We keep getting asked by coast patrols, pipeline owners and survey firms for an unmanned aeroplane they can run themselves: a fixed-wing surveillance UAV on wheels that takes off from an ordinary strip, flies its waypoints and sends back live day and thermal video. I expect to build about 12 a year. It's a mid-priced product: buyers compare quotes, but they won't forgive a cheap one that falls out of the sky.

Take-off mass is capped at 25 kg, fuel included. Inside that I want 5 kg of payload, counting the camera unit, and five hours in the air on pump petrol, cruising at about 100 km/h. The camera has to look all round, from the horizon to straight down. Span no more than 4.2 m. Taken apart, it must fit a van floor 2.5 m long and 1.2 m wide, and two people with hand tools should have it rigged in half an hour. It has to stand turns at 3.8 g and being set down level at 2 m/s, and it'll be parked in full sun, with the skin 40 degrees hotter than when it was built. The crew beside it and the pilot on the radio must each be able to stop the engine.

We're a small aircraft shop with the usual range around us: machining, sheet metal and welding, woodwork, forming and moulding of plastics, several kinds of printing, casting through partners, electronics assembly, and catalogues for the rest. We don't laminate composites ourselves. Show me the layout and the weak spots before we order anything.

The designer's answer:

**What 25 kg has to hold**

Five hours on petrol sets the fuel. With a lift-to-drag ratio of 12 the drag is 245 / 12 = 20 N. At 27.8 m/s and 60 % propeller efficiency that takes 0.95 kW, and a small two-stroke at 0.75 kg/kWh burns 0.7 kg/h. Four kilograms of fuel, 5.4 litres, last about 5.6 h. With a turret of about 1 kg and 4 kg of other payload, the dry aircraft with its turret may weigh 17 kg. That is the budget.

The other cases are 3.8 g on the wing, 50 J at touchdown (½ × 25 × 2²), and a hot skin.

**A clear nose, and fins where the engine isn't**

A tractor engine would put the propeller and exhaust ahead of the lenses, so the engine pushes from the tail and the camera hangs under the chin. A pusher between twin booms needs two booms and their joints. With the propeller behind everything, one fuselage carries the tail. The engine then stands where a central fin would, so the fins go on the tailplane's tips. Their skids touch the ground at about 5° nose-up, before the propeller at 6.7°.

**A wing that comes off with one bolt**

The span is 3.75 m and the area about 0.78 m². Stretching to 4.2 m would save a fifth of the induced drag, but the whole of it is only 3.4 N at cruise, and the root moment would rise by an eighth.

A carbon tube of 25 × 19 mm, 935 long, joins the wings. At 3.8 g each panel lifts about 430 N, centred 0.81 m from the girder: 350 N m over a section modulus of 1,022 mm³ is 340 MPa. The tube has no stated strength yet; the order must call for one well above that. A 12 mm pin behind it fixes the incidence, and one M5 bolt from below holds each wing. The electrical plug mates as the wing slides on. A bent 42CrMo4 tube at the kink gives the outer panel its dihedral.

We can't laminate, so the skins are 0.9 mm ASA, vacuum-formed and bonded to routed foam cores. A printed wall of 1.2 mm nylon would weigh a quarter more and still need ribs. Slots lighten the foam and leave a web every 20 mm. Over a 16 mm slot the top skin buckles at 3.75 × (0.9/16)² = 1.2 % strain. I estimate that sun and a 3.8 g turn together ask 0.8 %. The bottom skin also spans the 28 mm groove below the spar, where 3.75 × (0.9/28)² = 0.39 % may not cover even the sun: ASA grows by 0.3 to 0.4 % in 40 degrees. A foam strip must fill that groove; the model doesn't have it yet.

**Shells, frames and petrol**

At 12 a year, forming tools are affordable and injection moulds are not. The fuselage halves are 2 mm ASA with 3° of draft along the keel and, behind the dome, the crown, where the halves need it to leave the mould. Laser-cut birch plywood carries the loads: frames, trays, and a floor and two girders that tab into the tank's bulkheads.

The rotomoulded HDPE tank sits close to the balance point in its own drained bay between two bulkheads, with the wing joiner passing through a tunnel in it. Payload goes in two bays, up to 1.6 kg in the nose and 3.4 kg behind the wing, loaded in that ratio so that it doesn't shift the balance. Each has four M6 fixings and a power outlet.

Tail surfaces, flaps, ailerons, tips and fairings are sintered nylon. They need no tools, and the larger ones are hollow, with ways out for the powder.

**Landing on a spring**

Sliding main legs would need a guide and a spring on each side. One bent bow of 10 mm 7075-T6, 60 mm wide at its flat, does both jobs. Each leg gives 15 to 18 N/mm, so 25 J takes up to √(2 × 25,000 / 15) = 58 mm and √(2 × 25,000 × 18) = 950 N. At the upper bend that is 950 × 287 / 1,000 = 270 MPa. Across the bolt holes, which leave (60 − 13.2) × 10² / 6 = 780 mm³, it is 950 × 331 / 780 = 400 if the floor gives no support outside them, against a yield of at least 460. A 50 mm flat would reach 470 there. The propeller starts 113 mm above the ground, so about 55 mm is left while the aircraft stays level. If the nose leg stops at 25 mm, the tail sinks some 35 mm further and the fins' skids touch first. What that blow does to the fins and the tail tube has to be worked out before the drop test.

The nose leg is a 12 mm stainless rod sliding 25 mm in an aluminium tube. Its spring stores 3.1 J and a foam bump ring about 2.5 J more. A full-web frame of 9 mm plywood carries the leg.

**Ten servos and a camera**

At 34 m/s the dynamic pressure is 710 Pa. Hinge moments, from coefficients of 0.4 to 0.6 for the deflection, compare with continuous servo ratings as follows:
- flap 0.68 N m against 1
- aileron 0.43 against 0.55
- rudder 0.42 against 0.55
- elevator 0.14 against 1

The nose wheel carries only about 20 N at rest, at most 0.3 N m at the tyre's 15 mm half width, so 1 N m steers it easily. The throttle has a thin servo of its own. Every linkage is a parallelogram with 20 mm arms, so surface and servo turn alike. Hinges are 2 mm spring wires. One lug locates each surface and the others float, because nylon grows more than carbon.

The turret pans and tilts on direct-drive motors rated at 0.1 N m. Swinging about 0.8 kg at a 40 mm radius up to 90°/s in 0.1 s takes 0.02 N m. A slip ring makes the pan endless. Eight gel bushes of 2.2 N/mm hang it at about 22 Hz, well under the engine's firing in cruise, about 27.8 / 0.254 = 109 Hz.

**Engine, power and wiring**

The engine is a bought 50 cc opposed twin of 3.5 kW, which gives 4.2 N m at 8,000 rpm, with a 21 × 10 inch wooden propeller. It is bolted through four pairs of silicone bushes, so it stays on if they tear. Phenolic spacers keep its heat off them.

A generator would add a drive for only about 40 W. The 14.4 V, 25 Ah pack, used to 85 %, gives that for 7.6 h. A backup pack joins it through diodes, and a separate pack feeds the ignition. An outside switch and two radio-worked ones lie in series in the ignition supply. The autopilot works one of these. The pilot's receiver, on a 5 V supply of its own, works the other, so a hung autopilot can't keep the engine running. That one is a relay, closed at rest, and the receiver is set to "run" for a lost signal, so the engine doesn't stop out of range.

Looms run aft between girders and shells and pass the bulkheads in rubber grommets. The fuel hose leaves the tank bay through its own.

**Building and opening it**

Frames go into the right shells, then the left shells close over them, with straps bonded across the seams. The nose is a module held by four M6 bolts and two latches. The dome lifts off for batteries and avionics, the spine hatch for the tank, the belly hatch for the rear payload. Thread lock cracks ASA, so screws through the dome and hatches have a nylon patch instead. Hinge wires draw out with pliers.

**Check against the brief**

- Mass, payload and endurance together: missed. I estimate 19.7 kg dry with the turret, 2.7 over budget, because plastic shells and cores are heavy. That leaves 5.3 kg for fuel and payload: a full tank and 1.3 kg, or 4 kg and a little under two hours. The shells and wing panels must come as thin laminates from an outside firm, in glass fibre round the command radio and the pilot's receiver, because carbon would screen their aerials; whether that saves 2.7 kg, and at what price, has to be worked out.
- Five hours on a full tank: to be flown.
- 100 km/h: to be flown. Propeller pitch allows 0.254 × 8,000 / 60 = 34 m/s, 122 km/h.
- Span: met, 3.75 m.
- Van: met, 2.25 m long with the probe cover on and 0.95 m wide; each wing is 1.75 m and about 0.1 m deep with its dihedral, so both stand on edge in the 0.25 m beside it.
- Rigging in half an hour: to be timed; two wing bolts.
- Camera view: missed astern, where the nose leg hides about 15° at the horizon, the belly hides some 20° from the thermal camera, and the wheel and fork hide more below; the main gear hides a little on each quarter, and straight down the nose wheel cuts into the picture. The ball itself tilts from 10° up to 90° down. Clearing the view takes folding wheels and a lower turret, which add mass; would you rather accept the blind spots and turn the aircraft to look astern?
- 3.8 g: to be proof-loaded.
- 2 m/s: to be drop-tested. The bow has the least margin: 400 MPa against 460 across its bolt holes, if the floor gives no support outside them. That leaves out the stress rise at the holes' edges, so fatigue there is still to be calculated. If the floor grips it stiffly, a leg gives up to 35 N/mm and takes √(2 × 25,000 × 35) = 1,320 N, or 380 MPa at the upper bend. The nose leg's plywood frame comes next, at an estimated 36 MPa on the rebound against about 45.
- Hot skin: to be tested, first under the spar, once the groove there is filled.
- Two ways to stop the engine: met, by the outside switch and by the relay that the pilot's receiver works without the autopilot. Beyond that receiver's range the only way is the command radio, through the autopilot. The outside switch is only 0.4 m ahead of the propeller and must move forward of the wing.
- Ordinary strip, waypoints and live video: not shown. The take-off run, the landing roll without brakes and the video radio's range need sums, then flights.
- Cost: not costed.

Two habits for the crew: land it flat, on its flaps, because the skids touch at 5°, and allow room to roll, because the wheels have no brakes.

**Overweight, and half blind astern**

The model that follows still lacks the laminates, the foam under the spars, an outside switch forward of the wing and a clear view astern. The first three hold up its release; the camera's view waits for your answer.

design.py (build123d, millimetres) builds the pieces and their assembly, and ends with product, the parts list, where each made piece names the folder of its shop programs. Its other words: bodies: what moves as one, the first standing still; joins: how the copies of a body hold; joints: a tree, each at 0 in the pose drawn; stops: copies that meet at the end of a range; loops: pins that close a linkage; rolls: how it runs on the floor; springs: their two ends; cables: drawn only; order: each copy with the way it comes from, and how far; show: about six seconds of the product at work; along: threaded on before the wire is fixed; bends: pressed aside as the other moves; carries: the load of its use; yearly: how many are made in a year; spec: the ratings, loads, sizes and flows of such a product; drives: what moves each axis; tools: tool points with their payload; balances: it walks, flies, swims or balances. Part 1 of 5:

FILE: design.py
"""Fixed-wing surveillance UAV: 3.75 m span, 25 kg at take-off, pusher engine, H-tail, chin turret.

The origin is on the ground under the nose tip; y runs aft, z up, +x to the left wing. Of a pair, copy 1 is the left one.
"""
from collections import namedtuple
from functools import cache
from math import atan2, cos, degrees, hypot, pi, radians, sin, sqrt, tan

from build123d import *


HULL = [  # y, half width, keel, widest line, crown, fullness below and above
    (0, 9, 327, 336, 345, 2, 2), (40, 29, 299, 335, 364, 2.2, 2), (110, 58, 268, 337, 400, 2.5, 2.1), (250, 102, 234, 345, 479, 2.8, 2.2),
    (430, 131, 208, 354, 514, 3.3, 2.3), (620, 133, 195, 355, 490, 3.7, 2.4),
        (820, 128, 195, 352, 455, 3.9, 2.7), (1030, 123, 198, 347, 434, 3.9, 2.8),
    (1280, 113, 205, 340, 419, 3.8, 2.9), (1575, 99, 219, 329, 404, 3.5, 3), (1800, 88, 241, 319, 376, 3.2, 3), (1920, 80, 258, 313, 355, 3, 3),
    (2045, 60, 288, 314, 341, 2.8, 2.8)]
DRAFT, DRAFT_FROM = 3, 640  # of the halves at keel and crown; the dome has none ahead of y 640
SHELL, DOME_WALL, GLUE, SLIDE = 2, 1.5, 0.15, 0.3  # walls, bond line, play of printed pieces
SEAM = GLUE / 2  # comes off each edge of a butt seam
CAP_Y, SPLIT_Y, DOME_END, CONE_Y, TAIL_END = 26, 615, 820, 1850, 2045
DOME_FROM, DOME_Z, DOME_KNEE, DOME_RISE = 60, 385, 175, 13  # ahead of the knee its rim rises to the crown
DOME_SCREWS, DOME_LUG_W, DOME_LUG_T = ((209, 396), (804, 419)), 24, 12  # y, z
VENT_Y, VENT_Z, VENT_SLOTS = (222, 310), (352, 374), 3
LATCH_AT, KEEPER_AT = (634, 324), (596, 312)
FILLER_X, FILLER_Y, FILLER_HOLE, BREATHER = 28, 917, 40, 2
FLAP_COVER, FLAP_COVER_T, FLAP_COVER_SCREW_X = (152, 66), 2, (-48, -14)  # the yellow cover over the filler
GPS_Y, GPS_D, GPS_Z, GPS_H = 1235, 56, 424, 13
WHIP_AT, WHIP_L, SWITCH_AT = (36, 1208), 100, (1660, 267)
MASTER_AT, DRAIN_AT = (720, 305), (16, 838)  # the master switch is on the right side
SPINE_Y, SPINE_Z, SPINE_SCREWS = (DOME_END, 1184), 400, ((70, 833), (45, 1175))  # the hatch over the tank
BELLY_Y, BELLY_Z, BELLY_SCREWS = (1240, 1490), 232, ((35, 1247), (35, 1483))  # the hatch under the rear payload bay
RIM_T, RIM_END, RIM_LIP, RIM_LAP = 2, 14, 5, 10  # hatch rims: wall, seat at the ends and at the sides, lap on the shell
HATCH_GAP = 0.5  # round the hatches; it clears the routed corners of their openings
BUTT_STRAP = (20, 1.5)  # bonded over the shells' seam from frame to frame, which it also spaces
PROBE_D, PROBE_Y, PROBE_Z = 6, (-120, 60), 336
SOCK_D, SOCK_Y, STREAMER_W, STREAMER_T, STREAMER_Z = 17, (-132, -3), 11, 1, (6, 340)
SOCK_RING, SOCK_RING_Y, SOCK_GROOVE = (5.5, 1.5), -8, (8.4, 2.1)  # an O-ring, squeezed by a fifth, grips the probe with about 8 N

# ---- Frames and trays
THIN_PLY, PLY, THICK_PLY, RIB_T, FRAME_WEB, TAB_PLAY = 4, 6, 9, 3, 22, 0.1
TANK_FRAME_Y, WING_FRAME_Y, REAR_FRAME_Y, FIREWALL_Y = 825, 1186, 1520, 1836  # aft faces
DECK_Z, DECK_Y, BATTERY_TRAY_Z, BATTERY_TRAY_Y, FLOOR_Z = 315, (80, 266), 256, 345, 222
BAY_TRAY_Z, TRAY_TONGUE = BATTERY_TRAY_Z - PLY, (85, 578)  # its tongue slides under the battery tray: half width, tip
SILL_W, SILL_FROM, LONGERON_Z = 16, 335, 305
GIRDER_X, GIRDER_TOP, GIRDER_TAB, FLOOR_TAB = 80, 388, (262, 302), (20, 50)
EAR_BOLT, EAR_TOP, TRAY_BOLT = (106, 405), 420, (70, 594)  # of the nose module: x, z above the dome's rim; x, y in the tongue
NOSE_PAYLOAD, REAR_PAYLOAD, PAYLOAD_TRAY_Y = ((45, 505), (45, 565)), ((45, 1265), (45, 1365)), (1245, 1385)  # M6 fixings: x, y
TEE_HOLE, TEE_BARREL, TEE_L, SHORT_TEE_L, TEE_FLANGE, TEE_T = 8, 7.7, 7.7, 5.7, 19, 1.3
TANK_W, TANK_Y, TANK_TOP, TANK_R, TANK_WALL, TUNNEL_D, TUNNEL_FLARE = 152, (880, 1166), 380, 16, 3, (31, 35), 6  # 5.4 litres; tunnel: waist, mouths
TANK_STRAP_Y, TANK_PAD = (950, 1075), (120, 30, 4)
NECK_D, NECK_BORE, NECK_BLEND, NECK_TOP, OUTLET_Y, OUTLET_TOP, WELL_FLOOR = 30, 24, 3, 424, 1120, 390, 414
HOSE_X, HOSE_Z, PICKUP, NECK_SEAL = -31, 398, (14, 22), (NECK_D - 1, FILLER_HOLE + 1)  # the seal is squeezed by a sixth
BIG_WAY, SMALL_WAY, GROMMET_WALL, GROMMET_GRIP = 17, 13, 1.5, 0.4  # cable holes; a servo's plug passes the small one
BULKHEAD_WAY, REAR_WAYS, FIREWALL_WAYS = (GIRDER_X + 19, 330), ((87, 330), (-87, 330), (HOSE_X, 391)), ((36, 347), (0, 286), (-36, 347))
TILLER_WINDOW, NOSE_WAY, NOSE_WAY_D = ((-28, 28), (-2, 32)), (72, 56), 30  # in the gear frame: x, and height over the pivot block

# ---- Wing. A panel's x runs out along the span, its y aft from the root's leading edge
ROOT_X, ROOT_Y, ROOT_Z, INCIDENCE, DIHEDRAL, HALF_SPAN = 130, 965, 344, 2, 2.8, 1875
CHORD, TIP_CHORD, CAMBER, ROOT_THICK, TIP_THICK = 255, 115, 0.025, 0.15, 0.13
INNER_L, KINK_W, OUTER_L, SKIN, PRINT_WALL, EDGE = 447, 6, 1240, 0.9, 1.2, 1.2
TIP_L = HALF_SPAN - ROOT_X - INNER_L - KINK_W - OUTER_L
FLAP_HINGE, AILERON_HINGE, FLAP_R, AILERON_R = (195, 4), (210, 3), 9, (6.7, 5.3)
FLAP_GAP, AILERON_GAP, AILERON_FROM, AILERON_JOINT = 2.5, 4, 487, 865
AILERON_X = (AILERON_FROM + AILERON_GAP, OUTER_L - AILERON_GAP)
# One lug of each surface locates it; the others float, for nylon grows 2.1 mm more than carbon to the aileron's last lug in 50 K
FLAP_LUGS, AILERON_LUGS, LUG_FLOAT, KNUCKLE_L, FUNNEL = (40, 225, 405), (545, 770, 980, 1190), 3, 7, (6, 4)
LUG_R, LUG_REACH, LUG_FOOT, WIRE_D, WIRE_POINT = 3.5, 13.5, (17, 2), 2, 0.5  # reach: from the rear spar's front to the hinge
CORE_SLOT, CORE_WEB, CORE_NOSE, LEAD_GROOVE, LEAD_TOP = 16, 4, 9, 12, 10
INNER_BAYS, OUTER_BAYS, PLUG_ROOM = (62, 152, 434), (12, 200, 390, 568, 658, 850, 1040, 1228), 16  # the cores' cross webs
SPAR_AT, SPAR_TIP_AT, WING_PIN_AT, WING_LEAD_AT = (77, 6), (166, 2.7), (150, 6), (112, 6)  # y, z
JOINER, JOINER_L, SLEEVE, KINK_TUBE, KINK_LEG = (25, 19), 935, (28, 25.2), (25, 22), 110  # tubes: outside, bore
JOINER_BUFFER = (24.5, 19, 5)  # sponge takes up the 5 mm of room at each end of the joiner
OUTER_SPAR, OUTER_SPAR_TIP, SLEEVE_L, INNER_SPAR_L = (21.8, 19), (8, 6), 50, 440
KINK_PIN, KINK_PIN_X, WING_PIN_FLAT, WING_LEAD_HOLE = (3, 35), -10, 4, 24  # the cross pin clocks the kink tube, the flat the wing pin
WING_PIN_D, WING_BOLT_X, WING_BOLT_HOLE, ROOT_RIB_W, KINK_SPIGOT, PLUG = 12, 14, 11, 28, 12, (22, 9)
FLAP_HORN_X, AILERON_HORN_X, FLAP_RANGE = 134, 640, 35

TAIL_Y, TAIL_Z, TAIL_CHORD, TAIL_THICK, TAIL_X = 1925, 333, 118, 0.15, (80, 432)
ELEVATOR_HINGE, ELEVATOR_R, ELEVATOR_LUGS, ELEVATOR_HORN_X = 80, 5.5, (110, 255, 400), 87
TAIL_TUBE, TAIL_TUBE_Y, TAIL_LEAD_Y, LEAD_WAY, FIN_SCREW_Y = (14, 12), 33, 47, 9, (16, 63)
TONGUE_Y, TONGUE_L, TONGUE_T = (55, 71), 14, 4.5
FIN_X, FIN_CANT, FIN_HALF, FIN_CHORD, FIN_SWEEP, FIN_TIP_TE, FIN_THICK, SKID = 446, 5.5, 240, 170, 66, 178, 0.106, (7, 14)
FIN_WALL, FIN_WEB = 1.5, (78, 90)  # the web's y at root and tip
RUDDER_HINGE, RUDDER_R, RUDDER_LUGS, RUDDER_HORN_X = 122, (4.8, 4.2), (-205, -100, 40, 205), -78
CONE_DECK_Z, CONE_DECK_X, CONE_LAP, CONE_SCREW_Z, RING_TOP, RING_T = 342, 53, 18, (272, 328), 338, 6

# ---- Servos and linkages. Each is a parallelogram, so a surface turns as far as its servo
LINK_L, ARM_R, ARM_T, BALL_L, BALL_AT, LINK_END, ROD_L, ROD_NUT = 55, 20, 3, 7, 4.5, 17, 35, 1.5
THIN_T, FLAP_SERVO_T, FLAT_X, FLAT_Y = 10, 15, (-41, -6), (-7.5, 22.5)  # servos that lie flat: the arm's face is at x = 0
FLAT_LUGS, HATCH_SCREWS = ((-24, -11), (-24, 26)), ((8, 22), (-47, 8))
HATCH_X, HATCH_Y, HATCH_T, BAY_RIM, BAY_WAY = (-52, 13), (-16, 31), 1, 4, (12, 6)
CASE_Y, CASE_W, CASE_X, EARS_X, EAR_T, EARS_L = (-10.1, 30.3), 20, (-43.7, -7), -17, 2.5, 54.5  # standard servo
EAR_HOLES = [(y, z) for y in (-14.65, 34.85) for z in (5, -5)]
ELEVATOR_LINK_TILT = 27

# ---- Landing gear
MAIN_Y, MAIN_X, MAIN_TYRE, MAIN_HUB, MAIN_BEARING = 1130, 386, (124, 42), (56, 64, 38), (8, 22, 7, 12.5)  # hub: seat, flange, width
NOSE_Y, RAKE, NOSE_TYRE, NOSE_HUB, NOSE_BEARING = 255, 8, (88, 30), (38, 44, 24), (5, 16, 5, 8.5)  # bearing: bore, outside, width, inner ring
AXLE_CLIP, PAN_CLIP = (7.6, 0.8, 0.9, 11), (19, 1.2, 1.3, 25)  # groove, thickness, groove's width, outside
RUNNING, SEAT, PRESS, NIP, STRETCH = 0.06, 0.01, 0.04, 0.01, 1.5  # play of what slides and under a bearing; interference of a shaft, a bearing, rubber
MAIN_GAP, NOSE_GAP, HUB_FLANGE, HUB_HOLES = 10, 8, 2.5, (6, 9, 18.5)  # between the bearings; count, size and radius of the holes
BOW_T, BOW_FLAT, BOW_X, BOW_SLOPE, BOW_W = 10, 119, 355, 25, (60, 24)
BOW_R = 8 * BOW_T  # the hard plate is bent cold, across its grain
BOW_EDGE = 0.3  # the cut edges are dressed and broken before bending, so that no crack starts at them
AXLE_SEAT_T, AXLE_SEAT_CUT, AXLE_SEAT_R = 8, 1.5, 10  # flats for the axle's collar and nut: metal left, depth outside, run-out inside
BOW_BOLTS, BELLY_SCREW_X = [(x, y) for x in (55, -55) for y in (15, -15)], 22
AXLE_COLLAR, AXLE_THREAD, AXLE_RELIEF, AXLE_HOLE, FORK_AXLE_HOLE, TILLER_BOLT_HOLE = (16, 8), 22, (6.2, 3), 8.2, 5.1, 4.1
FORK_IN, FORK_OUT, FORK_W, FORK_Z, FORK_R = 17, 21, 20, (48, 60), 4  # heights run along the leg from the axle
STRUT_D, STRUT_TOP, STROKE, GUIDE_Z, GUIDE_D, GUIDE_HOLE, FORK_PIN_D = 12, 157, 25, 120, 4, 3.98, 3
# The spring gives 7.5 N/mm and 3.1 J; over the last 11 mm the bump ring adds 2.5 J and damps, before the guide pin meets its stop
LEG_D, JOURNAL_D, LEG_Z, SPRING, SPRING_L = 20, 18, (98, 271), (11.4, 2, 26, 94), 90  # spring: outside, wire, coils, free length
BUMP_RING, LEG_BORE = (22, 11.5, 24), 11.8
BLOCK_W, BLOCK_D, BLOCK_BOSS, BLOCK_BACK, BLOCK_Z = 48, 30, 28, 11, (200, 259.8)
BLOCK_BOLTS = [(x, z) for x in (18.5, -18.5) for z in (209, 233)]
BUSH, TILLER_T, TILLER_W, SHELF_T, SHELF_R, SHELF_L = (18, 20, 12, 26, 1), 10, 24, 3, 3, 98

# ---- Turret; heights from the ball's centre
TURRET_Y, TURRET_Z, TURRET_R, TURRET_TOP, TURRET_WALL = 196, 185, 60, 90, 2.5
BALL_R, BALL_HALF, BALL_SPLIT, BALL_FACE, CHEEK_X, CHEEK_CAP = 59, 38, -34, -47, (39, 44), (44, 53, -17.5)  # cap: across, seat, screw
DAY_AT, DAY_BODY, DAY_WINDOW, HEAT_AT, HEAT_BODY, HEAT_LENS = (-7, -13), 38, 31, (-7, 19.5), 21, 17  # x, z
CAMERA_SCREWS, FACE_SCREW_X = {"day": ((-15, 10), (1, 10)), "heat": ((-13, -24), (-1, -24))}, 31
TILT_MOTOR_D, TILT_MOTOR_X, TILT_ROTOR_R, TILT_STATOR_R, TILT_BEARING, PIVOT_SCREW_R = 35, 21, 5.5, 9.5, (10, 19, 5, 12.9), 10
SKIRT_Z, YOKE_FLOOR, BALL_WALL, FACE_T, PANE_T, CAMERA_SHELF, PIVOT_FLANGE = 26, 9, 2.5, 3.5, 2, (6, 9), (26, 2)
SKIRT_NOTCH, STOP_R, STOP_SLOT, TILT_RANGE = (30, 44), 16.5, (3.6, 2.6), (-10, 90)  # notch: width, top; slot: width, depth
SPINDLE_Z, SPINDLE_FLANGE, SPINDLE_BORE, SPINDLE_SCREW_R, SPINDLE_TOP = 70, (40, 6), 8, 15, 116
PAN_BEARING, PAN_BEARING_Z, STACK_Z, PAN_MOTOR = (20, 32, 7, 23.8), (77, 89), 101, (40, 25.5, 17, 8)  # motor: outside, air gap, bore, stack
HOUSING_D, HOUSING_FLANGE, HOUSING_TOP, FLANGE_SCREW_R, LID, LID_SCREW_R = 46, (84, 5), 120, 36, (58, 3), 25.5
SLIP_RING, SLIP_Z, ENCODER_RING, ENCODER_Z = (12.5, 7.9), (110, 117, 137), 24, 112.5
# Eight gel bushes of 2.2 N/mm hang the turret at 22 Hz, a third of the engine's slowest cruise; far apart, they let it lean 1 degree in the wind
CRADLE_T, CRADLE_ARM, DAMPER_AT, TURRET_GAP, GYRO = 3, 15, (50, 42), 4, (-7, -3, 12, 12, 3)
DAMPER = (12, 9, DECK_Z - TURRET_Z - HOUSING_TOP - CRADLE_T)  # outside, neck, height as fitted
DAMPER_SLEEVE, DAMPER_SQUEEZE, DAMPER_WASHER = (6, 4.2, 2 * DAMPER[2] + PLY), 0.8, (12, 4.3, 1)

# ---- Engine, from the middle of its mounting face
ENGINE_Y, ENGINE_Z, HUB_Y, PROP_T, PROP_R, PROP_PITCH, PROP_TURN = 1948, 380, 137, 20, 267, 254, -11
PROP_BOLT_R, PROP_PILOT = 14.5, 10
BLADE = [(18, 30, 0.55), (55, 30, 0.28), (120, 34, 0.15), (190, 31, 0.12), (245, 23, 0.11), (PROP_R, 13, 0.11)]  # radius, chord, thickness
CYLINDER_Y, CYLINDER_STAGGER, FIN_D, HEAD_X = 42, 4, 54, (80, 98)
# The engine is bolted through pairs of bushes, so it stays on if they tear; phenolic spacers keep the crankcase's heat off them
ISOLATORS, ISOLATOR, HEAT_SPACER_T = [(x, z) for x in (37, -37) for z in (24, -24)], (16, 10, 9), 6  # outside, neck, height
ISOLATOR_SLEEVE, ISOLATOR_SQUEEZE, ISOLATOR_WASHER = (7, 5.2, 27), 0.8, (16, 5.3, 2)
MOUNT_T, MOUNT_R, MOUNT_IN, MOUNT_HALF, MOUNT_WINDOW, FOOT_X, FOOT_Z = 3, 3, 48, 33, (52, 44), 74, (292, 336)
FOOT_BOLTS, THROTTLE_X, THROTTLE_SERVO_Y = [(x, z) for x in (66, -66) for z in (302, 326)], 19.5, 1878

# ---- Electrics: middle in x and y, then width, length and height
BOARD_AT, BOARD, BOARD_HOLE_IN, STANDOFF = (-35, 722), (160, 176, 1.6), 5, 8
MAIN_PACK, BACKUP_PACK, IGNITION_PACK = (0, 445, 152, 76, 64), (-40, 445, 56, 76, 19), (40, 445, 72, 76, 19)  # the small ones lie on the large one
AUTOPILOT, MODEM, RECEIVER, KILL_SWITCH = (82, 775, 50, 82, 18), (66, 696, 34, 58, 13), (101, 696, 26, 48, 14), (80, 648, 40, 20, 10)
PILOT_SWITCH = (84, 629.5, 36, 14, 12)  # the pilot's receiver works it without the autopilot
GIMBAL_DRIVER, AIR_SENSOR, VIDEO_RADIO, IGNITION = (0, 128, 50, 40, 12), (0, 94, 24, 16, 10), (0, 246, 56, 36, 14), (0, FIREWALL_Y + 13, 64, 26, 42)
NOSE_SOCKET, REAR_SOCKET = (-45, 594, 16, 16, 10), (-72, 1265, 16, 16, 10)  # for the payloads
IGNITION_FUSE, IGNITION_Z, FLOW_METER = (96, 460, 12, 30, 10), 296, (0, 1265, 22, 36, 20)
ROWS, OUTLET_X = [-72 + 24 * k for k in range(7)], 59  # the board's converters: five for servos, 5 V, 9 V; the receiver's small one is by its plug
PLUGS = {"main": (-55.6, -16), "backup": (-54.5, -32), "master switch": (-41.5, -24), "monitor": (-70, -18), "gimbal": (-68, 72),
         "nose payload": (-68, 45), "rear payload": (-68, 58), "pulses": (73.5, ROWS[2]), "avionics": (OUTLET_X, ROWS[5]),
         "receiver": (73.5, ROWS[1]), "video": (OUTLET_X, ROWS[6] - 4), "cameras": (OUTLET_X, ROWS[6] + 4),
         **{name: (OUTLET_X, row + dy) for row, names in zip(ROWS, (("steering", "throttle"), ("left flap", "left rudder"), ("right flap", "right rudder"),
                                                                    ("left aileron", "left elevator"), ("right aileron", "right elevator")))
            for name, dy in zip(names, (-5.5, 5.5))}}  # on the board
PAD_T, STRAP_W, STRAP_T = 6, 20, 1.5

ADD, CUT, KEEP = Mode.ADD, Mode.SUBTRACT, Mode.INTERSECT
EX, EY, EZ = Vector(1, 0, 0), Vector(0, 1, 0), Vector(0, 0, 1)
FAR = 3000
SCREW_HEADS = {"ISO4762": {3: (5.5, 3), 4: (7, 4), 5: (8.5, 5), 6: (10, 6)},
               "ISO7380": {3: (5.7, 1.65), 4: (7.6, 2.2), 5: (9.5, 2.75), 6: (10.5, 3.3)},
               "ISO10642": {3: (6.72, 1.86)}, "TAPPING": {2.2: (4.2, 1.8), 2.9: (5.5, 2.4)}}
NUTS, WASHERS = {3: (5.5, 2.4, 4), 4: (7, 3.2, 5), 5: (8, 4.7, 6.2), 8: (13, 6.8, 9.2)}, {4: (4.3, 9, 0.8), 5: (5.3, 10, 1), 6: (6.4, 12, 1.6)}
CLEAR, PILOT = {2.2: 2.4, 2.9: 3.2, 3: 3.4, 4: 4.5, 5: 5.5, 6: 6.6}, {2.2: 1.7, 2.9: 2.3}


# ================================================================ features that many pieces share
def block(xs, ys, zs, mode=ADD, r=0, along=Axis.Z, at=Location()):
    """A box between two x, two y and two z; r rounds its edges that run along an axis."""
    box = Solid.make_box(*(abs(b - a) for a, b in (xs, ys, zs)), Plane((min(xs), min(ys), min(zs))))
    add(at * (box.fillet(r, box.edges().filter_by(along)) if r else box), mode=mode)


def peg(d, a, b, mode=ADD, at=Location()):
    """A cylinder, or a hole, from one point to another."""
    a, b = Vector(a), Vector(b)
    add(at * Solid.make_cylinder(d / 2, (b - a).length, Plane(a, z_dir=b - a)), mode=mode)


def flat(points, plane=Plane.XY):
    return plane * Face(Wire.make_polygon(points))


def turned(profile, mode=ADD):
    """Revolves an outline of (radius, z) about z."""
    revolve(flat(profile, Plane.XZ), Axis.Z, mode=mode)


def circle_of(r, count, first=0):
    return [(r * cos(a), r * sin(a)) for a in (radians(first + 360 * k / count) for k in range(count))]


def facing(point, way, across=None):
    """A place at a point, with its z along a way."""
    return Location(Plane(point, x_dir=across, z_dir=way))


def across_x(point, x, y):
    return Location(Plane(point, x_dir=x, z_dir=Vector(x).cross(Vector(y))))


def other(place, flip="x", thick=0):
    """The same place on the right side, for a piece that is mirrored along, or symmetric in, that axis of its own."""
    p = Plane(place)
    origin, x, z = (Vector(-v.X, v.Y, v.Z) for v in (p.origin + p.z_dir * thick, p.x_dir, p.z_dir))
    return facing(origin, -z if flip == "z" else z, -x if flip == "x" else x)


def both(*places, flip="x", thick=0):
    return [*places, *(other(p, flip, thick) for p in places)]


def mirrored(part):
    with BuildPart() as twin:
        add(part.mirror(Plane.YZ))
    return twin.part


def spot(place, *point):
    return (place * Pos(*point)).position


def way(place, vector):
    return spot(place, *vector) - place.position


NEST = across_x((0, 0, 0), (7, 4, 7), (-1, 0, 1))  # long printed pieces lie corner to corner in the powder bed


def nested(part):
    with BuildPart() as laid:
        add(part.transform_shape(Matrix(NEST.wrapped.Transformation())))
    return laid.part


# ================================================================ the fuselage's skin
@cache
def hull_bends():
    """Second derivatives of the fair curves through the rows."""
    h, m = [b[0] - a[0] for a, b in zip(HULL, HULL[1:])], [[0] * 6 for _ in HULL]
    for _ in range(40):
        for i in range(1, len(h)):
            m[i] = [(6 * ((c - b) / h[i] - (b - a) / h[i - 1]) - h[i - 1] * p - h[i] * q) / (2 * (h[i - 1] + h[i]))
                    for a, b, c, p, q in zip(HULL[i - 1][1:], HULL[i][1:], HULL[i + 1][1:], m[i - 1], m[i + 1])]
    return m


@cache
def station(y):
    i = min(max(sum(row[0] <= y for row in HULL) - 1, 0), len(HULL) - 2)
    h = HULL[i + 1][0] - HULL[i][0]
    t = (y - HULL[i][0]) / h
    return [(1 - t) * a + t * b - h * h * t * (1 - t) * ((2 - t) * p + (1 + t) * q) / 6
            for a, b, p, q in zip(HULL[i][1:], HULL[i + 1][1:], *hull_bends()[i:i + 2])]


def swell(x, y, z):
    """1 on the skin, less inside it."""
    half, keel, mid, crown, below, above = station(y)
    fade = sin(pi / 2 * min(max((y - DRAFT_FROM) / (DOME_END - DRAFT_FROM), 0), 1)) ** 2
    high, n, lean = (crown - mid, above, fade) if z > mid else (mid - keel, below, 1)
    return (abs(x / half) ** n + abs((z - mid) / (high - min(abs(x), half) * lean * tan(radians(DRAFT)))) ** n) ** (1 / n)


def sounding(x, y, z, step=0.01):
    """How deep a point lies under the skin, and the way out."""
    s = swell(x, y, z)
    out = [(swell(*p) - s) / step for p in ((abs(x) + step, y, z), (x, y + step, z), (x, y, z + step))]
    return (1 - s) / hypot(*out), out


def reach(origin, heading, inset=0):
    """How far it is from a point in the fuselage to the skin, less an inset."""
    (x, y, z), (u, v, w), near, far = origin, heading, 0, 200
    for _ in range(18):
        r = (near + far) / 2
        near, far = (r, far) if sounding(x + u * r, y + v * r, z + w * r)[0] > inset else (near, r)
    return near


def on_skin(origin, heading, inset=0):
    """A place on the skin, with its z along the outward normal."""
    p = Vector(origin) + Vector(heading) * reach(origin, heading)
    u, v, w = sounding(*p)[1]
    return facing(p, (u if p.X >= 0 else -u, v, w)) * Pos(0, 0, -inset)


def on_side(y, z):
    return on_skin((0, y, z), EX)


def spokes(y, count):
    half, keel, mid, crown, *_ = station(y)
    return [Vector(half * cos(t), 0, sin(t) * (crown - mid if t > 0 else mid - keel)).normalized()
            for t in (pi * (k / count - 0.5) for k in range(count + 1))]


def ring(y, inset, count=20):
    """Points of the left half of a section, from keel to crown."""
    middle = Vector(0, y, station(y)[2])
    return [middle + w * reach(middle, w, inset) for w in spokes(y, count)]


def curve(points):
    return Edge.make_spline(points, parameters=list(range(len(points))))


def stations(y0, y1):
    count = max(round((y1 - y0) / (22 if y0 < 300 or y1 > CONE_Y + 100 else 50)), 3)
    return [y0 + (y1 - y0) * k / count for k in range(count + 1)]


@cache
def hull(y0, y1, inset=0, half=False):
    """The fuselage's body between two stations, or its left half."""
    sides = [ring(y, inset) for y in stations(y0, y1)]
    return Solid.make_loft([Wire([curve(p), Edge.make_line(p[-1], p[0]) if half else curve([Vector(-q.X, q.Y, q.Z) for q in p[::-1]])])
                            for p in sides])


def band(xs, ys, zs, outer, inner):
    """The part of a box that lies between two depths under the skin."""
    with BuildPart() as patch:
        block(xs, ys, zs)
        add(hull(ys[0] - 6, ys[1] + 6, outer), mode=KEEP)
        add(hull(ys[0] - 9, ys[1] + 9, inner), mode=CUT)
    return patch.part


def arcs(points):
    """Arcs through every three points; a line where they lie in one."""
    threes = (points[k:k + 3] for k in range(0, len(points) - 1, 2))
    return [Edge.make_three_point_arc(a, b, c) if (b - a).cross((c - a).normalized()).length > 0.02 else Edge.make_line(a, c) for a, b, c in threes]


def frame_outline(place, thick, inset=SHELL + GLUE):
    """The section that a frame fills, in the frame's own plane."""
    p = Plane(place)
    mid = station(p.origin.Y)[2]
    up, left = (mid - p.origin.Z) / p.y_dir.Z, []
    for w in spokes(p.origin.Y, 32):
        r = min(reach(spot(place, 0, up, t), way(place, (w.X, w.Z, 0)), inset) for t in (0, thick))
        left.append(Vector(w.X * r, up + w.Z * r))
    return Face(Wire(arcs(left) + arcs([Vector(-q.X, q.Y) for q in left[::-1]])))


def tray_edge(ys, z, thick, inset=SHELL + GLUE):
    return [Vector(min(reach((0, y, z + t), EX, inset) for t in (0, thick)), y) for y in (ys[0] + (ys[1] - ys[0]) * k / 12 for k in range(13))]


def between(left, right):
    return Face(Wire([*arcs(left), Edge.make_line(left[-1], right[-1]), *arcs(right[::-1]), Edge.make_line(right[0], left[0])]))


def tray_outline(ys, z, thick):
    left = tray_edge(ys, z, thick)
    return between(left, [Vector(-p.X, p.Y) for p in left])


# ================================================================ the flying surfaces' skins
Foil = namedtuple("Foil", "nose chord thick camber")
Panel = namedtuple("Panel", "root tip length end")  # end: the y at which its skins stop
ROOT_FOIL = Foil(0, CHORD, ROOT_THICK, CAMBER)
TIP_FOIL = Foil(CHORD - TIP_CHORD, TIP_CHORD, TIP_THICK, CAMBER)
LAST_FOIL = Foil(*(a + (b - a) * OUTER_L / (OUTER_L + TIP_L) for a, b in zip(ROOT_FOIL, TIP_FOIL)))
TAIL_FOIL = Foil(0, TAIL_CHORD, TAIL_THICK, 0)
INNER, OUTER = Panel(ROOT_FOIL, ROOT_FOIL, INNER_L, FLAP_HINGE[0] - 6.5), Panel(ROOT_FOIL, LAST_FOIL, OUTER_L, AILERON_HINGE[0] - 5)
FIN = Panel(Foil(0, FIN_CHORD, FIN_THICK, 0), Foil(FIN_SWEEP, FIN_TIP_TE - FIN_SWEEP, FIN_THICK, 0), FIN_HALF, RUDDER_HINGE - RUDDER_R[0] - 1)
TAILPLANE = Panel(TAIL_FOIL, TAIL_FOIL, 1, ELEVATOR_HINGE - ELEVATOR_R - 1)
REAR_SPAR = {INNER: FLAP_HINGE[0] - LUG_REACH, OUTER: AILERON_HINGE[0] - LUG_REACH}  # front faces


def ordinate(foil, side, u):
    """A point of a NACA four-digit section with a blunt trailing edge; u is the root of the share of the chord."""
    s = u * u
    half = 5 * foil.thick * foil.chord * (0.2969 * u - 0.126 * s - 0.3516 * s ** 2 + 0.2843 * s ** 3 - 0.1036 * s ** 4) + s * EDGE / 2
    mean = foil.camber * foil.chord * (1 - ((s - 0.4) / (0.4 if s < 0.4 else 0.6)) ** 2)
    return Vector(0, foil.nose + s * foil.chord, mean + side * half)


def foil_side(foil, side, end, inset=0, count=16):
    """Points of the upper (1) or lower (-1) surface from the nose to y = end."""
    points = []
    for u in (sqrt((end - foil.nose) / foil.chord) * (k / count) ** 1.25 for k in range(count + 1)):
        p, run = ordinate(foil, side, u), (ordinate(foil, side, u + 1e-6) - ordinate(foil, side, u)).normalized()
        points.append(p + Vector(0, run.Z, -run.Y) * side * inset)
    return [Vector(0, points[0].Y, 0), *points[1:-1], Vector(0, end, points[-1].Z)]


def panel_side(panel, side, x, inset=0):
    share = (abs(x) if panel is FIN else x) / panel.length
    return [a + (b - a) * share + EX * x for a, b in zip(*(foil_side(foil, side, panel.end, inset) for foil in panel[:2]))]


def section(upper, lower):
    return Wire([curve(upper), Edge.make_line(upper[-1], lower[-1]), curve(lower[::-1])])


def whole_section(foil, x, inset=0):
    return Pos(x, 0, 0) * section(*(foil_side(foil, side, foil.nose + foil.chord, inset, 20) for side in (1, -1)))


def panel_section(panel, x, inset=0):
    return section(*(panel_side(panel, side, x, inset) for side in (1, -1)))


def panel_body(panel, xs, inset=0):
    return Solid.make_loft([panel_section(panel, x, inset) for x in xs], ruled=True)


def height(panel, side, x, y, inset=0):
    """The z of a panel's surface over a point of its plan."""
    points = panel_side(panel, side, x, inset)
    a, b = next((a, b) for a, b in zip(points, points[1:]) if b.Y >= y - 1e-6)
    return a.Z + (b.Z - a.Z) * (y - a.Y) / (b.Y - a.Y)


# ================================================================ where things stand
def frame_at(y):
    return facing((0, y, 0), -EY, EX)


INNER_AT = Location((ROOT_X, ROOT_Y, ROOT_Z), (-INCIDENCE, 0, 0))
KINK = Location((INNER_L + KINK_W, 0, 0), (0, -DIHEDRAL, 0))
OUTER_AT = INNER_AT * KINK
TAIL_AT = Pos(0, TAIL_Y, TAIL_Z)
FIN_ON_TAIL = across_x((FIN_X, 0, 0), (-sin(radians(FIN_CANT)), 0, cos(radians(FIN_CANT))), EY)
FIN_AT = TAIL_AT * FIN_ON_TAIL
LEG_AT = Location((0, NOSE_Y, NOSE_TYRE[0] / 2), (-RAKE, 0, 0))
GEAR_FRAME_AT = LEG_AT * frame_at(BLOCK_D / 2 + THICK_PLY) * Pos(0, BLOCK_Z[1], 0)
TURRET_AT, ENGINE_AT = Pos(0, TURRET_Y, TURRET_Z), Pos(0, ENGINE_Y, ENGINE_Z)
FLAP_AT, AILERON_AT = INNER_AT * Pos(0, *FLAP_HINGE), OUTER_AT * Pos(0, *AILERON_HINGE)
ELEVATOR_AT, RUDDER_AT = TAIL_AT * Pos(0, ELEVATOR_HINGE, 0), FIN_AT * Pos(0, RUDDER_HINGE, 0)
JOINER_P, WING_PIN_P, WING_LEAD_P = (spot(INNER_AT, -ROOT_X, *p) for p in (SPAR_AT, WING_PIN_AT, WING_LEAD_AT))
SPAR_FROM, SPAR_TO = Vector(0, *SPAR_AT), Vector(OUTER_L, *SPAR_TIP_AT)  # the outer spar's axis in its panel
SPAR_WAY = (SPAR_TO - SPAR_FROM).normalized()
KINK_P, KINK_WAY = spot(KINK, *SPAR_FROM), way(KINK, SPAR_WAY)  # the same in the inner panel
KINK_BEND_R = 8 * KINK_TUBE[0]
FLOOR_TOP, MOUNT_Y = FLOOR_Z + THICK_PLY, ENGINE_Y - ISOLATOR[2] - HEAT_SPACER_T
DOME_SCREW_AT = [on_side(*p) for p in DOME_SCREWS]
CONE_SCREW_AT = [on_side(CONE_Y + CONE_LAP / 2, z) for z in CONE_SCREW_Z]
DOME_KNEE_AT = Location((0, DOME_KNEE, DOME_Z), (-DOME_RISE, 0, 0))
COVER_SCREW_AT = [on_skin((x, FILLER_Y, TANK_TOP), EZ) for x in FLAP_COVER_SCREW_X]
LATCH_PLACE, KEEPER_PLACE, SWITCH_PLACE = on_side(*LATCH_AT), on_side(*KEEPER_AT), on_side(*SWITCH_AT)
WHIP_PLACE, DRAIN_PLACE, MASTER_PLACE = on_skin((*WHIP_AT, 300), -EZ), on_skin((*DRAIN_AT, 300), -EZ), other(on_side(*MASTER_AT))
SPINE_SCREW_AT = both(*(on_skin((x, y, TANK_TOP), EZ) for x, y in SPINE_SCREWS))
BELLY_SCREW_AT = both(*(on_skin((x, y, 300), -EZ) for x, y in BELLY_SCREWS))
KINK_TUBE_AT = across_x(KINK_P, EX, KINK_WAY)
KINK_PIN_AT = facing(KINK_P + EX * KINK_PIN_X, EY)
GPS_LEAD_X = 15


def bay_in(panel, x, hinge_y, thick, side=-1):
    """A flat servo's place in its panel: on its output, x to the pushrod, y aft, z away from the hatch."""
    y = hinge_y - LINK_L
    mid = x - side * sum(HATCH_X) / 2
    a, b = (Vector(x, y + v, height(panel, side, mid, y + v)) for v in HATCH_Y)
    return across_x(Vector(x, y, height(panel, side, mid, y) - side * (thick / 2 + HATCH_T + 0.3)), -EX * side, b - a)


def settled(bay, hinge):
    """Shifts a servo fore or aft until it is one pushrod from its hinge."""
    p = bay.position
    return Pos(0, hinge[0] - sqrt(LINK_L ** 2 - (hinge[1] - p.Z) ** 2) - p.Y, 0) * bay


FLAP_BAY = settled(bay_in(INNER, FLAP_HORN_X, FLAP_HINGE[0], FLAP_SERVO_T), FLAP_HINGE)
AILERON_BAY = settled(bay_in(OUTER, AILERON_HORN_X, AILERON_HINGE[0], THIN_T), AILERON_HINGE)
RUDDER_BAY = settled(bay_in(FIN, RUDDER_HORN_X, RUDDER_HINGE, THIN_T, 1), (RUDDER_HINGE, 0))
ELEVATOR_SERVO = across_x(spot(ELEVATOR_AT * Rot(ELEVATOR_LINK_TILT, 0, 0), ELEVATOR_HORN_X, -LINK_L, 0), EX, -EY)
STEERING_SERVO = LEG_AT * across_x((0, LINK_L, LEG_Z[1]), EZ, EY)
THROTTLE_SERVO = Pos(THROTTLE_X, THROTTLE_SERVO_Y, CONE_DECK_Z + THIN_T / 2 + 0.5)
THROTTLE_P = Vector(THROTTLE_X, THROTTLE_SERVO_Y + sqrt(LINK_L ** 2 - (ENGINE_Z - THROTTLE_SERVO.position.Z) ** 2), ENGINE_Z)
THROTTLE_RANGE = 75
Linkage = namedtuple("Linkage", "servo pivot axis arm")  # both ends lie in the arms' face; the pushrod runs on the axis' side of it


def linkage(servo, pivot, turn=0):
    axis, run = way(servo, EX), (pivot - servo.position).normalized()
    return Linkage(servo.position, pivot, axis, run.cross(axis).rotate(Axis((0, 0, 0), axis), turn))


def opposite(link):
    return Linkage(*(Vector(-v.X, v.Y, v.Z) for v in link))


LEFT_LINKS = {"flap": linkage(INNER_AT * FLAP_BAY, spot(FLAP_AT, FLAP_HORN_X, 0, 0), FLAP_RANGE / 2),
              "aileron": linkage(OUTER_AT * AILERON_BAY, spot(AILERON_AT, AILERON_HORN_X, 0, 0)),
              "elevator": linkage(ELEVATOR_SERVO, spot(ELEVATOR_AT, ELEVATOR_HORN_X, 0, 0)),
              "rudder": linkage(FIN_AT * RUDDER_BAY, spot(RUDDER_AT, RUDDER_HORN_X, 0, 0))}
LINKS = {f"{side} {name}": link if side == "left" else opposite(link) for name, link in LEFT_LINKS.items() for side in ("left", "right")}
LINKS["nose steering"] = linkage(STEERING_SERVO, spot(LEG_AT, 0, 0, LEG_Z[1]), 180)
LINKS["throttle"] = linkage(THROTTLE_SERVO, THROTTLE_P, 180 + THROTTLE_RANGE / 2)


# ================================================================ fuselage
def hole_at(place, d, deep=8, above=4):
    peg(d, (0, 0, above), (0, 0, -deep), CUT, place)


@cache
def over_the_rim(lift=0):
    """All that lies above the dome's seam."""
    with BuildPart() as room:
        block((-FAR, FAR), (0, DOME_END), (DOME_Z + lift, FAR))
        block((-FAR, FAR), (-FAR, FAR), (-FAR, lift), CUT, at=DOME_KNEE_AT)
    return room.part


def half_shell(y0, y1):
    add(hull(y0, y1, half=True))
    add(hull(y0 - 5, y1 + 5, SHELL), mode=CUT)
    block((SEAM, FAR), (y0 + SEAM, y1 - SEAM), (0, FAR), KEEP)
    add(over_the_rim(), mode=CUT)


@cache
def make_nose_shell_left():
    with BuildPart() as shell:
        half_shell(CAP_Y, SPLIT_Y)
        peg(2 * (TURRET_R + TURRET_GAP), (0, TURRET_Y, 0), (0, TURRET_Y, DECK_Z), CUT)
        peg(LEG_D + 10, (0, LEG_HOLE_Y, 0), (0, LEG_HOLE_Y, DECK_Z), CUT)
        block((0, FAR), VENT_Y, VENT_Z, CUT, 4, Axis.X)
        hole_at(KEEPER_PLACE, CLEAR[4])
    return shell.part


LEG_HOLE_Y = NOSE_Y + (station(280)[1] - NOSE_TYRE[0] / 2) * tan(radians(RAKE))
BOW_NOTCH = (MAIN_Y - BOW_W[0] / 2 - 2, MAIN_Y + BOW_W[0] / 2 + 2)
WING_HOLES = ((JOINER_P, SLEEVE[0] + 1), (WING_PIN_P, WING_PIN_D + 1), (WING_LEAD_P, WING_LEAD_HOLE))


def rear_shell_holes(side):
    """The drilled holes of a rear shell: place and size."""
    if side < 0:
        return [(other(LATCH_PLACE), CLEAR[4]), (other(DRAIN_PLACE), 6), (MASTER_PLACE, 6.2)]
    return [(LATCH_PLACE, CLEAR[4]), (DRAIN_PLACE, 6), (SWITCH_PLACE, 6.2), (WHIP_PLACE, 6.4), (on_skin((GPS_LEAD_X, GPS_Y, TANK_TOP), EZ), 7)]


@cache
def routed_rear_shell():
    with BuildPart() as shell:
        half_shell(SPLIT_Y, CONE_Y)
        block((-FAR, FAR), BOW_NOTCH, (0, FLOOR_Z + 1), CUT)
        block((-FAR, FAR), (DOME_END - 1, SPINE_Y[1]), (SPINE_Z, FAR), CUT)
        block((-FAR, FAR), BELLY_Y, (0, BELLY_Z), CUT)
        for p, d in WING_HOLES:
            peg(d, p, p + EX * FAR, CUT)
    return shell.part


def rear_shell(side):
    with BuildPart() as shell:
        add(routed_rear_shell() if side > 0 else routed_rear_shell().mirror(Plane.YZ))
        for place, d in rear_shell_holes(side):
            hole_at(place, d)
    return shell.part


def make_nose_shell_right():
    return mirrored(make_nose_shell_left())


def make_rear_shell_left():
    return rear_shell(1)


def make_rear_shell_right():
    return rear_shell(-1)


def make_dome():
    with BuildPart() as dome:
        add(hull(DOME_FROM, DOME_END - 2 * HATCH_GAP))
        add(hull(DOME_FROM - 5, DOME_END + 5, DOME_WALL), mode=CUT)
        add(over_the_rim(2 * SEAM), mode=KEEP)
        for place in both(*DOME_SCREW_AT):
            hole_at(place, CLEAR[4])
    return dome.part


SPINE_HOLES = [*((p, CLEAR[3]) for p in SPINE_SCREW_AT + COVER_SCREW_AT), (on_skin((FILLER_X, FILLER_Y, TANK_TOP), EZ), FILLER_HOLE)]
BELLY_HOLES = [(p, CLEAR[3]) for p in BELLY_SCREW_AT]


def hatch(ys, zs, drilled):
    with BuildPart() as panel:
        add(band((-FAR, FAR), (ys[0] + HATCH_GAP, ys[1] - HATCH_GAP), zs, 0.05, SHELL))  # flush when painted
        add(band((-FAR, FAR), ys, (zs[0] - 0.5, zs[0] + 0.5), -1, 0.6), mode=CUT)  # the trimmed edges are broken
        for place, d in drilled:
            hole_at(place, d)
    return panel.part


def make_spine_hatch():
    return hatch(SPINE_Y, (SPINE_Z + HATCH_GAP, FAR), SPINE_HOLES)


def make_belly_hatch():
    return hatch(BELLY_Y, (BELLY_Z - HATCH_GAP, 0), BELLY_HOLES)


def insert_bosses(places):
    for place in places:
        peg(9, (0, 0, -SHELL - 1), (0, 0, -SHELL - 8), at=place)
        hole_at(place, 4, 12)  # for a heat-set insert M3


def make_spine_rim():
    front, back = TANK_FRAME_Y + GLUE, WING_FRAME_Y - THIN_PLY - GLUE
    with BuildPart() as rim:
        add(band((-FAR, FAR), (front, back), (SPINE_Z - RIM_LAP, FAR), SHELL + GLUE, SHELL + GLUE + RIM_T))
        block((-FAR, FAR), (front + RIM_END, back - RIM_END), (SPINE_Z + RIM_LIP, FAR), CUT)
        insert_bosses(SPINE_SCREW_AT)
    return rim.part


def make_belly_rim():
    front, back = BELLY_Y
    with BuildPart() as rim:
        add(band((-FAR, FAR), (front - RIM_LAP, back + RIM_LAP), (0, BELLY_Z + RIM_LAP), SHELL + GLUE, SHELL + GLUE + RIM_T))
        block((-FAR, FAR), (front + RIM_END, back - RIM_END), (0, BELLY_Z - RIM_LIP), CUT)
        insert_bosses(BELLY_SCREW_AT)
    return rim.part

def make_filler_well():
    """Bonded under the spine hatch: it takes the cover's screws, and with its seal keeps spilt petrol out of the fuselage."""
    with BuildPart() as well:
        peg(FILLER_HOLE + 6, (FILLER_X, FILLER_Y, WELL_FLOOR), (FILLER_X, FILLER_Y, FAR))
        add(hull(FILLER_Y - 45, FILLER_Y + 45, SHELL + 1), mode=KEEP)
        add(band((FLAP_COVER_SCREW_X[0] - 9, FILLER_X + 29), (FILLER_Y - 29, FILLER_Y + 29), (TANK_TOP, FAR), SHELL + GLUE, SHELL + GLUE + RIM_T))
        holes(FILLER_HOLE, [(FILLER_X, FILLER_Y)])
        insert_bosses(COVER_SCREW_AT)
    return well.part


KEEL, CROWN = (0, 300), (340, FAR)
BUTT_STRAPS = {"Nose keel strap": ((307, SPLIT_Y - PLY), KEEL), "Bay keel strap": ((SPLIT_Y + PLY, TANK_FRAME_Y - THIN_PLY), KEEL),
               "Tank keel strap": ((TANK_FRAME_Y, BOW_NOTCH[0]), KEEL), "Tail keel strap": ((REAR_FRAME_Y, FIREWALL_Y - THICK_PLY), KEEL),
               "Spine strap": ((WING_FRAME_Y, REAR_FRAME_Y - PLY), CROWN), "Tail crown strap": ((REAR_FRAME_Y, FIREWALL_Y - THICK_PLY), CROWN)}


def butt_strap(name):
    ((front, back), zs), (width, thick) = BUTT_STRAPS[name], BUTT_STRAP
    return band((-width / 2, width / 2), (front + GLUE, back - GLUE), zs, SHELL + GLUE, SHELL + GLUE + thick)


def make_nose_cap():
    with BuildPart() as cap:
        add(hull(0, CAP_Y))
        add(hull(CAP_Y - 4, CAP_Y + 14, SHELL + GLUE))  # spigot
        peg(PROBE_D + 2 * GLUE, (0, -1, PROBE_Z), (0, FAR, PROBE_Z), CUT)
        peg(30, (0, CAP_Y + 2, PROBE_Z - 1), (0, FAR, PROBE_Z - 1), CUT)
    return cap.part


@cache
def dome_lug(k):
    (y, z), place = DOME_SCREWS[k], DOME_SCREW_AT[k]
    with BuildPart() as lug:
        add(band((30, FAR), (y - DOME_LUG_W / 2, y + DOME_LUG_W / 2 - GLUE), (DOME_Z - 22, z + 8), SHELL + GLUE, DOME_LUG_T))
        add(band((30, FAR), (y - DOME_LUG_W / 2 + 1, y + DOME_LUG_W / 2 - 1), (DOME_Z + 2, z + 7), DOME_WALL + GLUE, SHELL + 1))  # the dome's seat
        hole_at(place, 5, DOME_LUG_T + 6)  # for a heat-set insert M4
    return lug.part


def make_front_lug_left():
    return dome_lug(0)


def make_front_lug_right():
    return mirrored(dome_lug(0))


def make_rear_lug_left():
    return dome_lug(1)


def make_rear_lug_right():
    return mirrored(dome_lug(1))


@cache
def make_vent_left():
    ys, zs = (VENT_Y[0] + GLUE, VENT_Y[1] - GLUE), (VENT_Z[0] + GLUE, VENT_Z[1] - GLUE)
    pitch = (zs[1] - zs[0] - 2) / VENT_SLOTS
    with BuildPart() as vent:
        add(band((30, FAR), VENT_Y, VENT_Z, -1, 4))
        block((0, FAR), ys, zs, KEEP, 4, Axis.X)
        for k in range(VENT_SLOTS):
            block((0, FAR), (ys[0] + 5, ys[1] - 5), (zs[0] + 2.5 + k * pitch, zs[0] + (k + 1) * pitch - 0.5), CUT)
    return vent.part


def make_vent_right():
    return mirrored(make_vent_left())


def make_filler_cover():
    with BuildPart() as cover:
        with BuildSketch(Plane.XY.offset(TANK_TOP)):
            with Locations((0, FILLER_Y)):
                Ellipse(FLAP_COVER[0] / 2, FLAP_COVER[1] / 2)
        extrude(amount=100)
        add(hull(FILLER_Y - 45, FILLER_Y + 45, -FLAP_COVER_T - GLUE), mode=KEEP)
        add(hull(FILLER_Y - 50, FILLER_Y + 50, -GLUE), mode=CUT)
        for place in COVER_SCREW_AT:
            hole_at(place, CLEAR[3])
        holes(BREATHER, [(FILLER_X, FILLER_Y + FILLER_HOLE / 3)])
    return cover.part


def make_aerial_base():
    with BuildPart() as base:
        peg(GPS_D + 4, (0, GPS_Y, TANK_TOP), (0, GPS_Y, GPS_Z + 1))
        add(hull(GPS_Y - 45, GPS_Y + 45, -GLUE), mode=CUT)
        peg(7, (GPS_LEAD_X, GPS_Y, TANK_TOP), (GPS_LEAD_X, GPS_Y, FAR), CUT)
    return base.part


def make_belly_cover():
    ys, top = (BOW_NOTCH[0] + 0.6, BOW_NOTCH[1] - 0.6), FLOOR_Z - BOW_T
    with BuildPart() as cover:
        add(band((-FAR, FAR), ys, (0, top - 0.5), 0, SHELL))
        for x in (BELLY_SCREW_X, -BELLY_SCREW_X):
            peg(14, (x, MAIN_Y, top), (x, MAIN_Y, 300 - reach((abs(x) + 7, MAIN_Y, 300), -EZ, 0.4)))
            peg(CLEAR[4], (x, MAIN_Y, top), (x, MAIN_Y, 0), CUT)
            peg(9, (x, MAIN_Y, top - 7), (x, MAIN_Y, 0), CUT)
    return cover.part


@cache
def make_root_fairing_left():
    with BuildPart() as fairing:
        add(Solid.make_loft([INNER_AT * whole_section(ROOT_FOIL, x, inset) for x, inset in ((-24, -4), (-SLIDE, 0))]))
        add(hull(ROOT_Y - 30, ROOT_Y + CHORD + 30, -GLUE), mode=CUT)
        for p, d in ((JOINER_P, SLEEVE[0] + 2 * GLUE), (WING_PIN_P, WING_PIN_D + 2 * GLUE)):
            peg(d, p, p + EX * FAR, CUT)
        plug_room((-FAR, 1), INNER_AT)
    return fairing.part


def plug_room(xs, at=Location()):
    (y, z), (w, h) = WING_LEAD_AT, PLUG
    block(xs, (y - w / 2 - GLUE, y + w / 2 + GLUE), (z - h / 2 - GLUE, z + h / 2 + GLUE), CUT, at=at)


def make_root_fairing_right():
    return mirrored(make_root_fairing_left())


# ---- plywood
def windows(*spans, r=8):
    for xs, ys in spans:
        block(xs, ys, (-1, FAR), CUT, r)


def holes(d, points):
    with Locations(*points):
        Cylinder(d / 2, FAR, mode=CUT)


def mirror_pairs(*points):
    return [(s * x, y) for s in (1, -1) for x, y in points]


def module_frame(y):
    """Its ears stand above the dome's rim, where a straight driver reaches their bolts."""
    half = TRAY_TONGUE[0] + SLIDE
    with BuildPart() as frame:
        extrude(frame_outline(frame_at(y), PLY), PLY, dir=EZ)
        windows(((-FAR, FAR), (EAR_TOP, FAR)), ((-half, half), (BAY_TRAY_Z - 10, BATTERY_TRAY_Z)), r=0)
        windows(((-92, 92), (BATTERY_TRAY_Z + 20, FAR)), ((-64, 64), (218, BATTERY_TRAY_Z - 4)))
        holes(TEE_HOLE, mirror_pairs(EAR_BOLT))
    return frame.part


def make_nose_end_frame():
    return module_frame(SPLIT_Y)


def make_bay_frame():
    return module_frame(SPLIT_Y + PLY)


def make_gear_frame():
    """A full web, its face grain across the fuselage, takes the nose leg's moment to both walls."""
    top = (DOME_Z - PLY - GEAR_FRAME_AT.position.Z) / cos(radians(RAKE)) - 2
    with BuildPart() as frame:
        extrude(frame_outline(GEAR_FRAME_AT, THICK_PLY), THICK_PLY, dir=EZ)
        windows(((-FAR, FAR), (top, FAR)), TILLER_WINDOW)
        holes(CLEAR[5], [(x, z - BLOCK_Z[1]) for x, z in BLOCK_BOLTS])
        holes(NOSE_WAY_D, mirror_pairs(NOSE_WAY))
    return frame.part


def bulkhead(y, ways=()):
    """It shuts the tank's bay off from the electrics; the tabs of girders and floor are bonded into its slots."""
    slots = (((GIRDER_X, GIRDER_X + PLY), GIRDER_TAB), (FLOOR_TAB, (FLOOR_Z, FLOOR_TOP)))
    with BuildPart() as frame:
        extrude(frame_outline(frame_at(y), THIN_PLY), THIN_PLY, dir=EZ)
        windows(*(((s * (a - TAB_PLAY), s * (b + TAB_PLAY)), (c - TAB_PLAY, d + TAB_PLAY)) for (a, b), (c, d) in slots for s in (1, -1)), r=0)
        holes(BIG_WAY, mirror_pairs(BULKHEAD_WAY))
        for point in ways:
            holes(SMALL_WAY, [point])
    return frame.part


def make_tank_frame():
    return bulkhead(TANK_FRAME_Y)


def make_wing_frame():
    return bulkhead(WING_FRAME_Y, [(FILLER_X, HOSE_Z)])


def make_rear_frame():
    inner = reach((0, REAR_FRAME_Y, LONGERON_Z), EX, SHELL + GLUE) - SILL_W - TAB_PLAY
    with BuildPart() as frame:
        extrude(frame_outline(frame_at(REAR_FRAME_Y), PLY), PLY, dir=EZ)
        with BuildSketch():
            add(frame_outline(frame_at(REAR_FRAME_Y), PLY, SHELL + FRAME_WEB))
            Rectangle(2 * (inner - 12), FAR, mode=KEEP)  # leaves a web inside the longerons
        extrude(amount=PLY, dir=EZ, mode=CUT)
        windows(*(((s * inner, s * FAR), (LONGERON_Z - TAB_PLAY, LONGERON_Z + PLY + TAB_PLAY)) for s in (1, -1)), r=0)
        holes(SMALL_WAY, REAR_WAYS)
    return frame.part


def make_firewall():
    with BuildPart() as wall:
        extrude(frame_outline(frame_at(FIREWALL_Y), THICK_PLY), THICK_PLY, dir=EZ)
        holes(TEE_HOLE, FOOT_BOLTS)
        windows(((-36, 36), (259, 274)), r=7)  # lets the cooling air out
        holes(SMALL_WAY, FIREWALL_WAYS)
    return wall.part


BOX_Y, TAB_Y = (TANK_FRAME_Y, WING_FRAME_Y - THIN_PLY), (TANK_FRAME_Y - THIN_PLY, WING_FRAME_Y)  # between the bulkheads, and through them


def make_floor():
    first, second = TANK_STRAP_Y
    with BuildPart() as floor:
        extrude(tray_outline(BOX_Y, FLOOR_Z, THICK_PLY), THICK_PLY, dir=EZ)
        for s in (1, -1):
            block([s * x for x in FLOOR_TAB], TAB_Y, (0, THICK_PLY))
        windows(((-70, 70), (BOX_Y[0] + 14, first - 16)), ((-70, 70), (first + 16, second - 16)), r=14)
        windows(*(((s * (TANK_W / 2 - 4), s * (TANK_W / 2 + 3)), (y - STRAP_W / 2 - SLIDE, y + STRAP_W / 2 + SLIDE))
                  for y in TANK_STRAP_Y for s in (1, -1)), r=0)
        holes(TEE_HOLE, [(x, MAIN_Y + y) for x, y in BOW_BOLTS])
    return floor.part


@cache
def make_girder():
    with BuildPart() as girder:
        block(BOX_Y, (FLOOR_TOP, GIRDER_TOP), (0, PLY))
        block(TAB_Y, GIRDER_TAB, (0, PLY))
        windows(((843, 1000), (FLOOR_TOP + 16, GIRDER_TOP - 20)), ((1018, 1164), (FLOOR_TOP + 16, 314)), r=16)
        holes(SLEEVE[0] + 2 * GLUE, [(JOINER_P.Y, JOINER_P.Z)])
        with BuildSketch(Plane((WING_PIN_P.Y, WING_PIN_P.Z, 0)).rotated((0, 0, -INCIDENCE))):
            Circle(WING_PIN_D / 2 + GLUE)
            with Locations((0, -WING_PIN_FLAT - GLUE)):
                Rectangle(FAR, FAR, align=(Align.CENTER, Align.MAX), mode=CUT)
        extrude(amount=PLY, mode=CUT)
    return girder.part


def make_turret_deck():
    with BuildPart() as deck:
        extrude(tray_outline(DECK_Y, DECK_Z, PLY), PLY, dir=EZ)
        holes(40, [(0, TURRET_Y)])
        holes(DAMPER[1], [(x, TURRET_Y + y) for x, y in DAMPERS])
        holes(9, [(x, TURRET_Y + y) for x, y in FLANGE_SCREWS])  # for the turret's screws and their driver
    return deck.part


def make_battery_tray():
    _, y, _, length, _ = MAIN_PACK
    with BuildPart() as tray:
        extrude(tray_outline((BATTERY_TRAY_Y, SPLIT_Y - PLY), BATTERY_TRAY_Z, PLY), PLY, dir=EZ)
        windows(((-88, 88), (BATTERY_TRAY_Y - 20, BATTERY_TRAY_Y + 44)), ((-20, 20), (y - 26, y + 26)), ((-30, 30), (496, 590)),
                *(((s * 60, s * 104), (496, 574)) for s in (1, -1)))
        windows(*(((x - STRAP_W / 2 - SLIDE, x + STRAP_W / 2 + SLIDE), (y + s * (length / 2 - TAB_PLAY), y + s * (length / 2 + 5)))
                  for x in (BACKUP_PACK[0], IGNITION_PACK[0]) for s in (1, -1)), r=0)
        holes(TEE_HOLE, mirror_pairs(*NOSE_PAYLOAD))
        holes(CLEAR[6], mirror_pairs(TRAY_BOLT))
    return tray.part


BOARD_HOLES = [(sx * (BOARD[0] / 2 - BOARD_HOLE_IN), sy * (BOARD[1] / 2 - BOARD_HOLE_IN)) for sx in (1, -1) for sy in (1, 0, -1)]


def make_avionics_tray():
    (x, y), (half, tip) = BOARD_AT, TRAY_TONGUE
    with BuildPart() as tray:
        extrude(tray_outline((SPLIT_Y + PLY, TANK_FRAME_Y - THIN_PLY), BAY_TRAY_Z, PLY), PLY, dir=EZ)
        block((-half, half), (tip, SPLIT_Y + 30), (0, PLY), r=8)
        windows(((x - 62, x + 64), (y - 80, y + 84)), ((-50, 50), (0, SPLIT_Y - PLY)))
        holes(CLEAR[3], [(x + u, y + v) for u, v in BOARD_HOLES])
        holes(TEE_HOLE, mirror_pairs(TRAY_BOLT))
    return tray.part


def make_payload_tray():
    """It lies on the longerons; the rear payload hangs under it."""
    front, back = PAYLOAD_TRAY_Y
    with BuildPart() as tray:
        extrude(tray_outline(PAYLOAD_TRAY_Y, LONGERON_Z + PLY, PLY), PLY, dir=EZ)
        windows(((-92, 92), (front + 38, back - 38)))
        holes(TEE_HOLE, mirror_pairs(*REAR_PAYLOAD))
    return tray.part


def sill(ys, z=DOME_Z - PLY - 0.5):
    edge = tray_edge(ys, z, PLY)
    with BuildPart() as strip:
        extrude(between(edge, [p - EX * SILL_W for p in edge]), PLY, dir=EZ)
    return strip.part
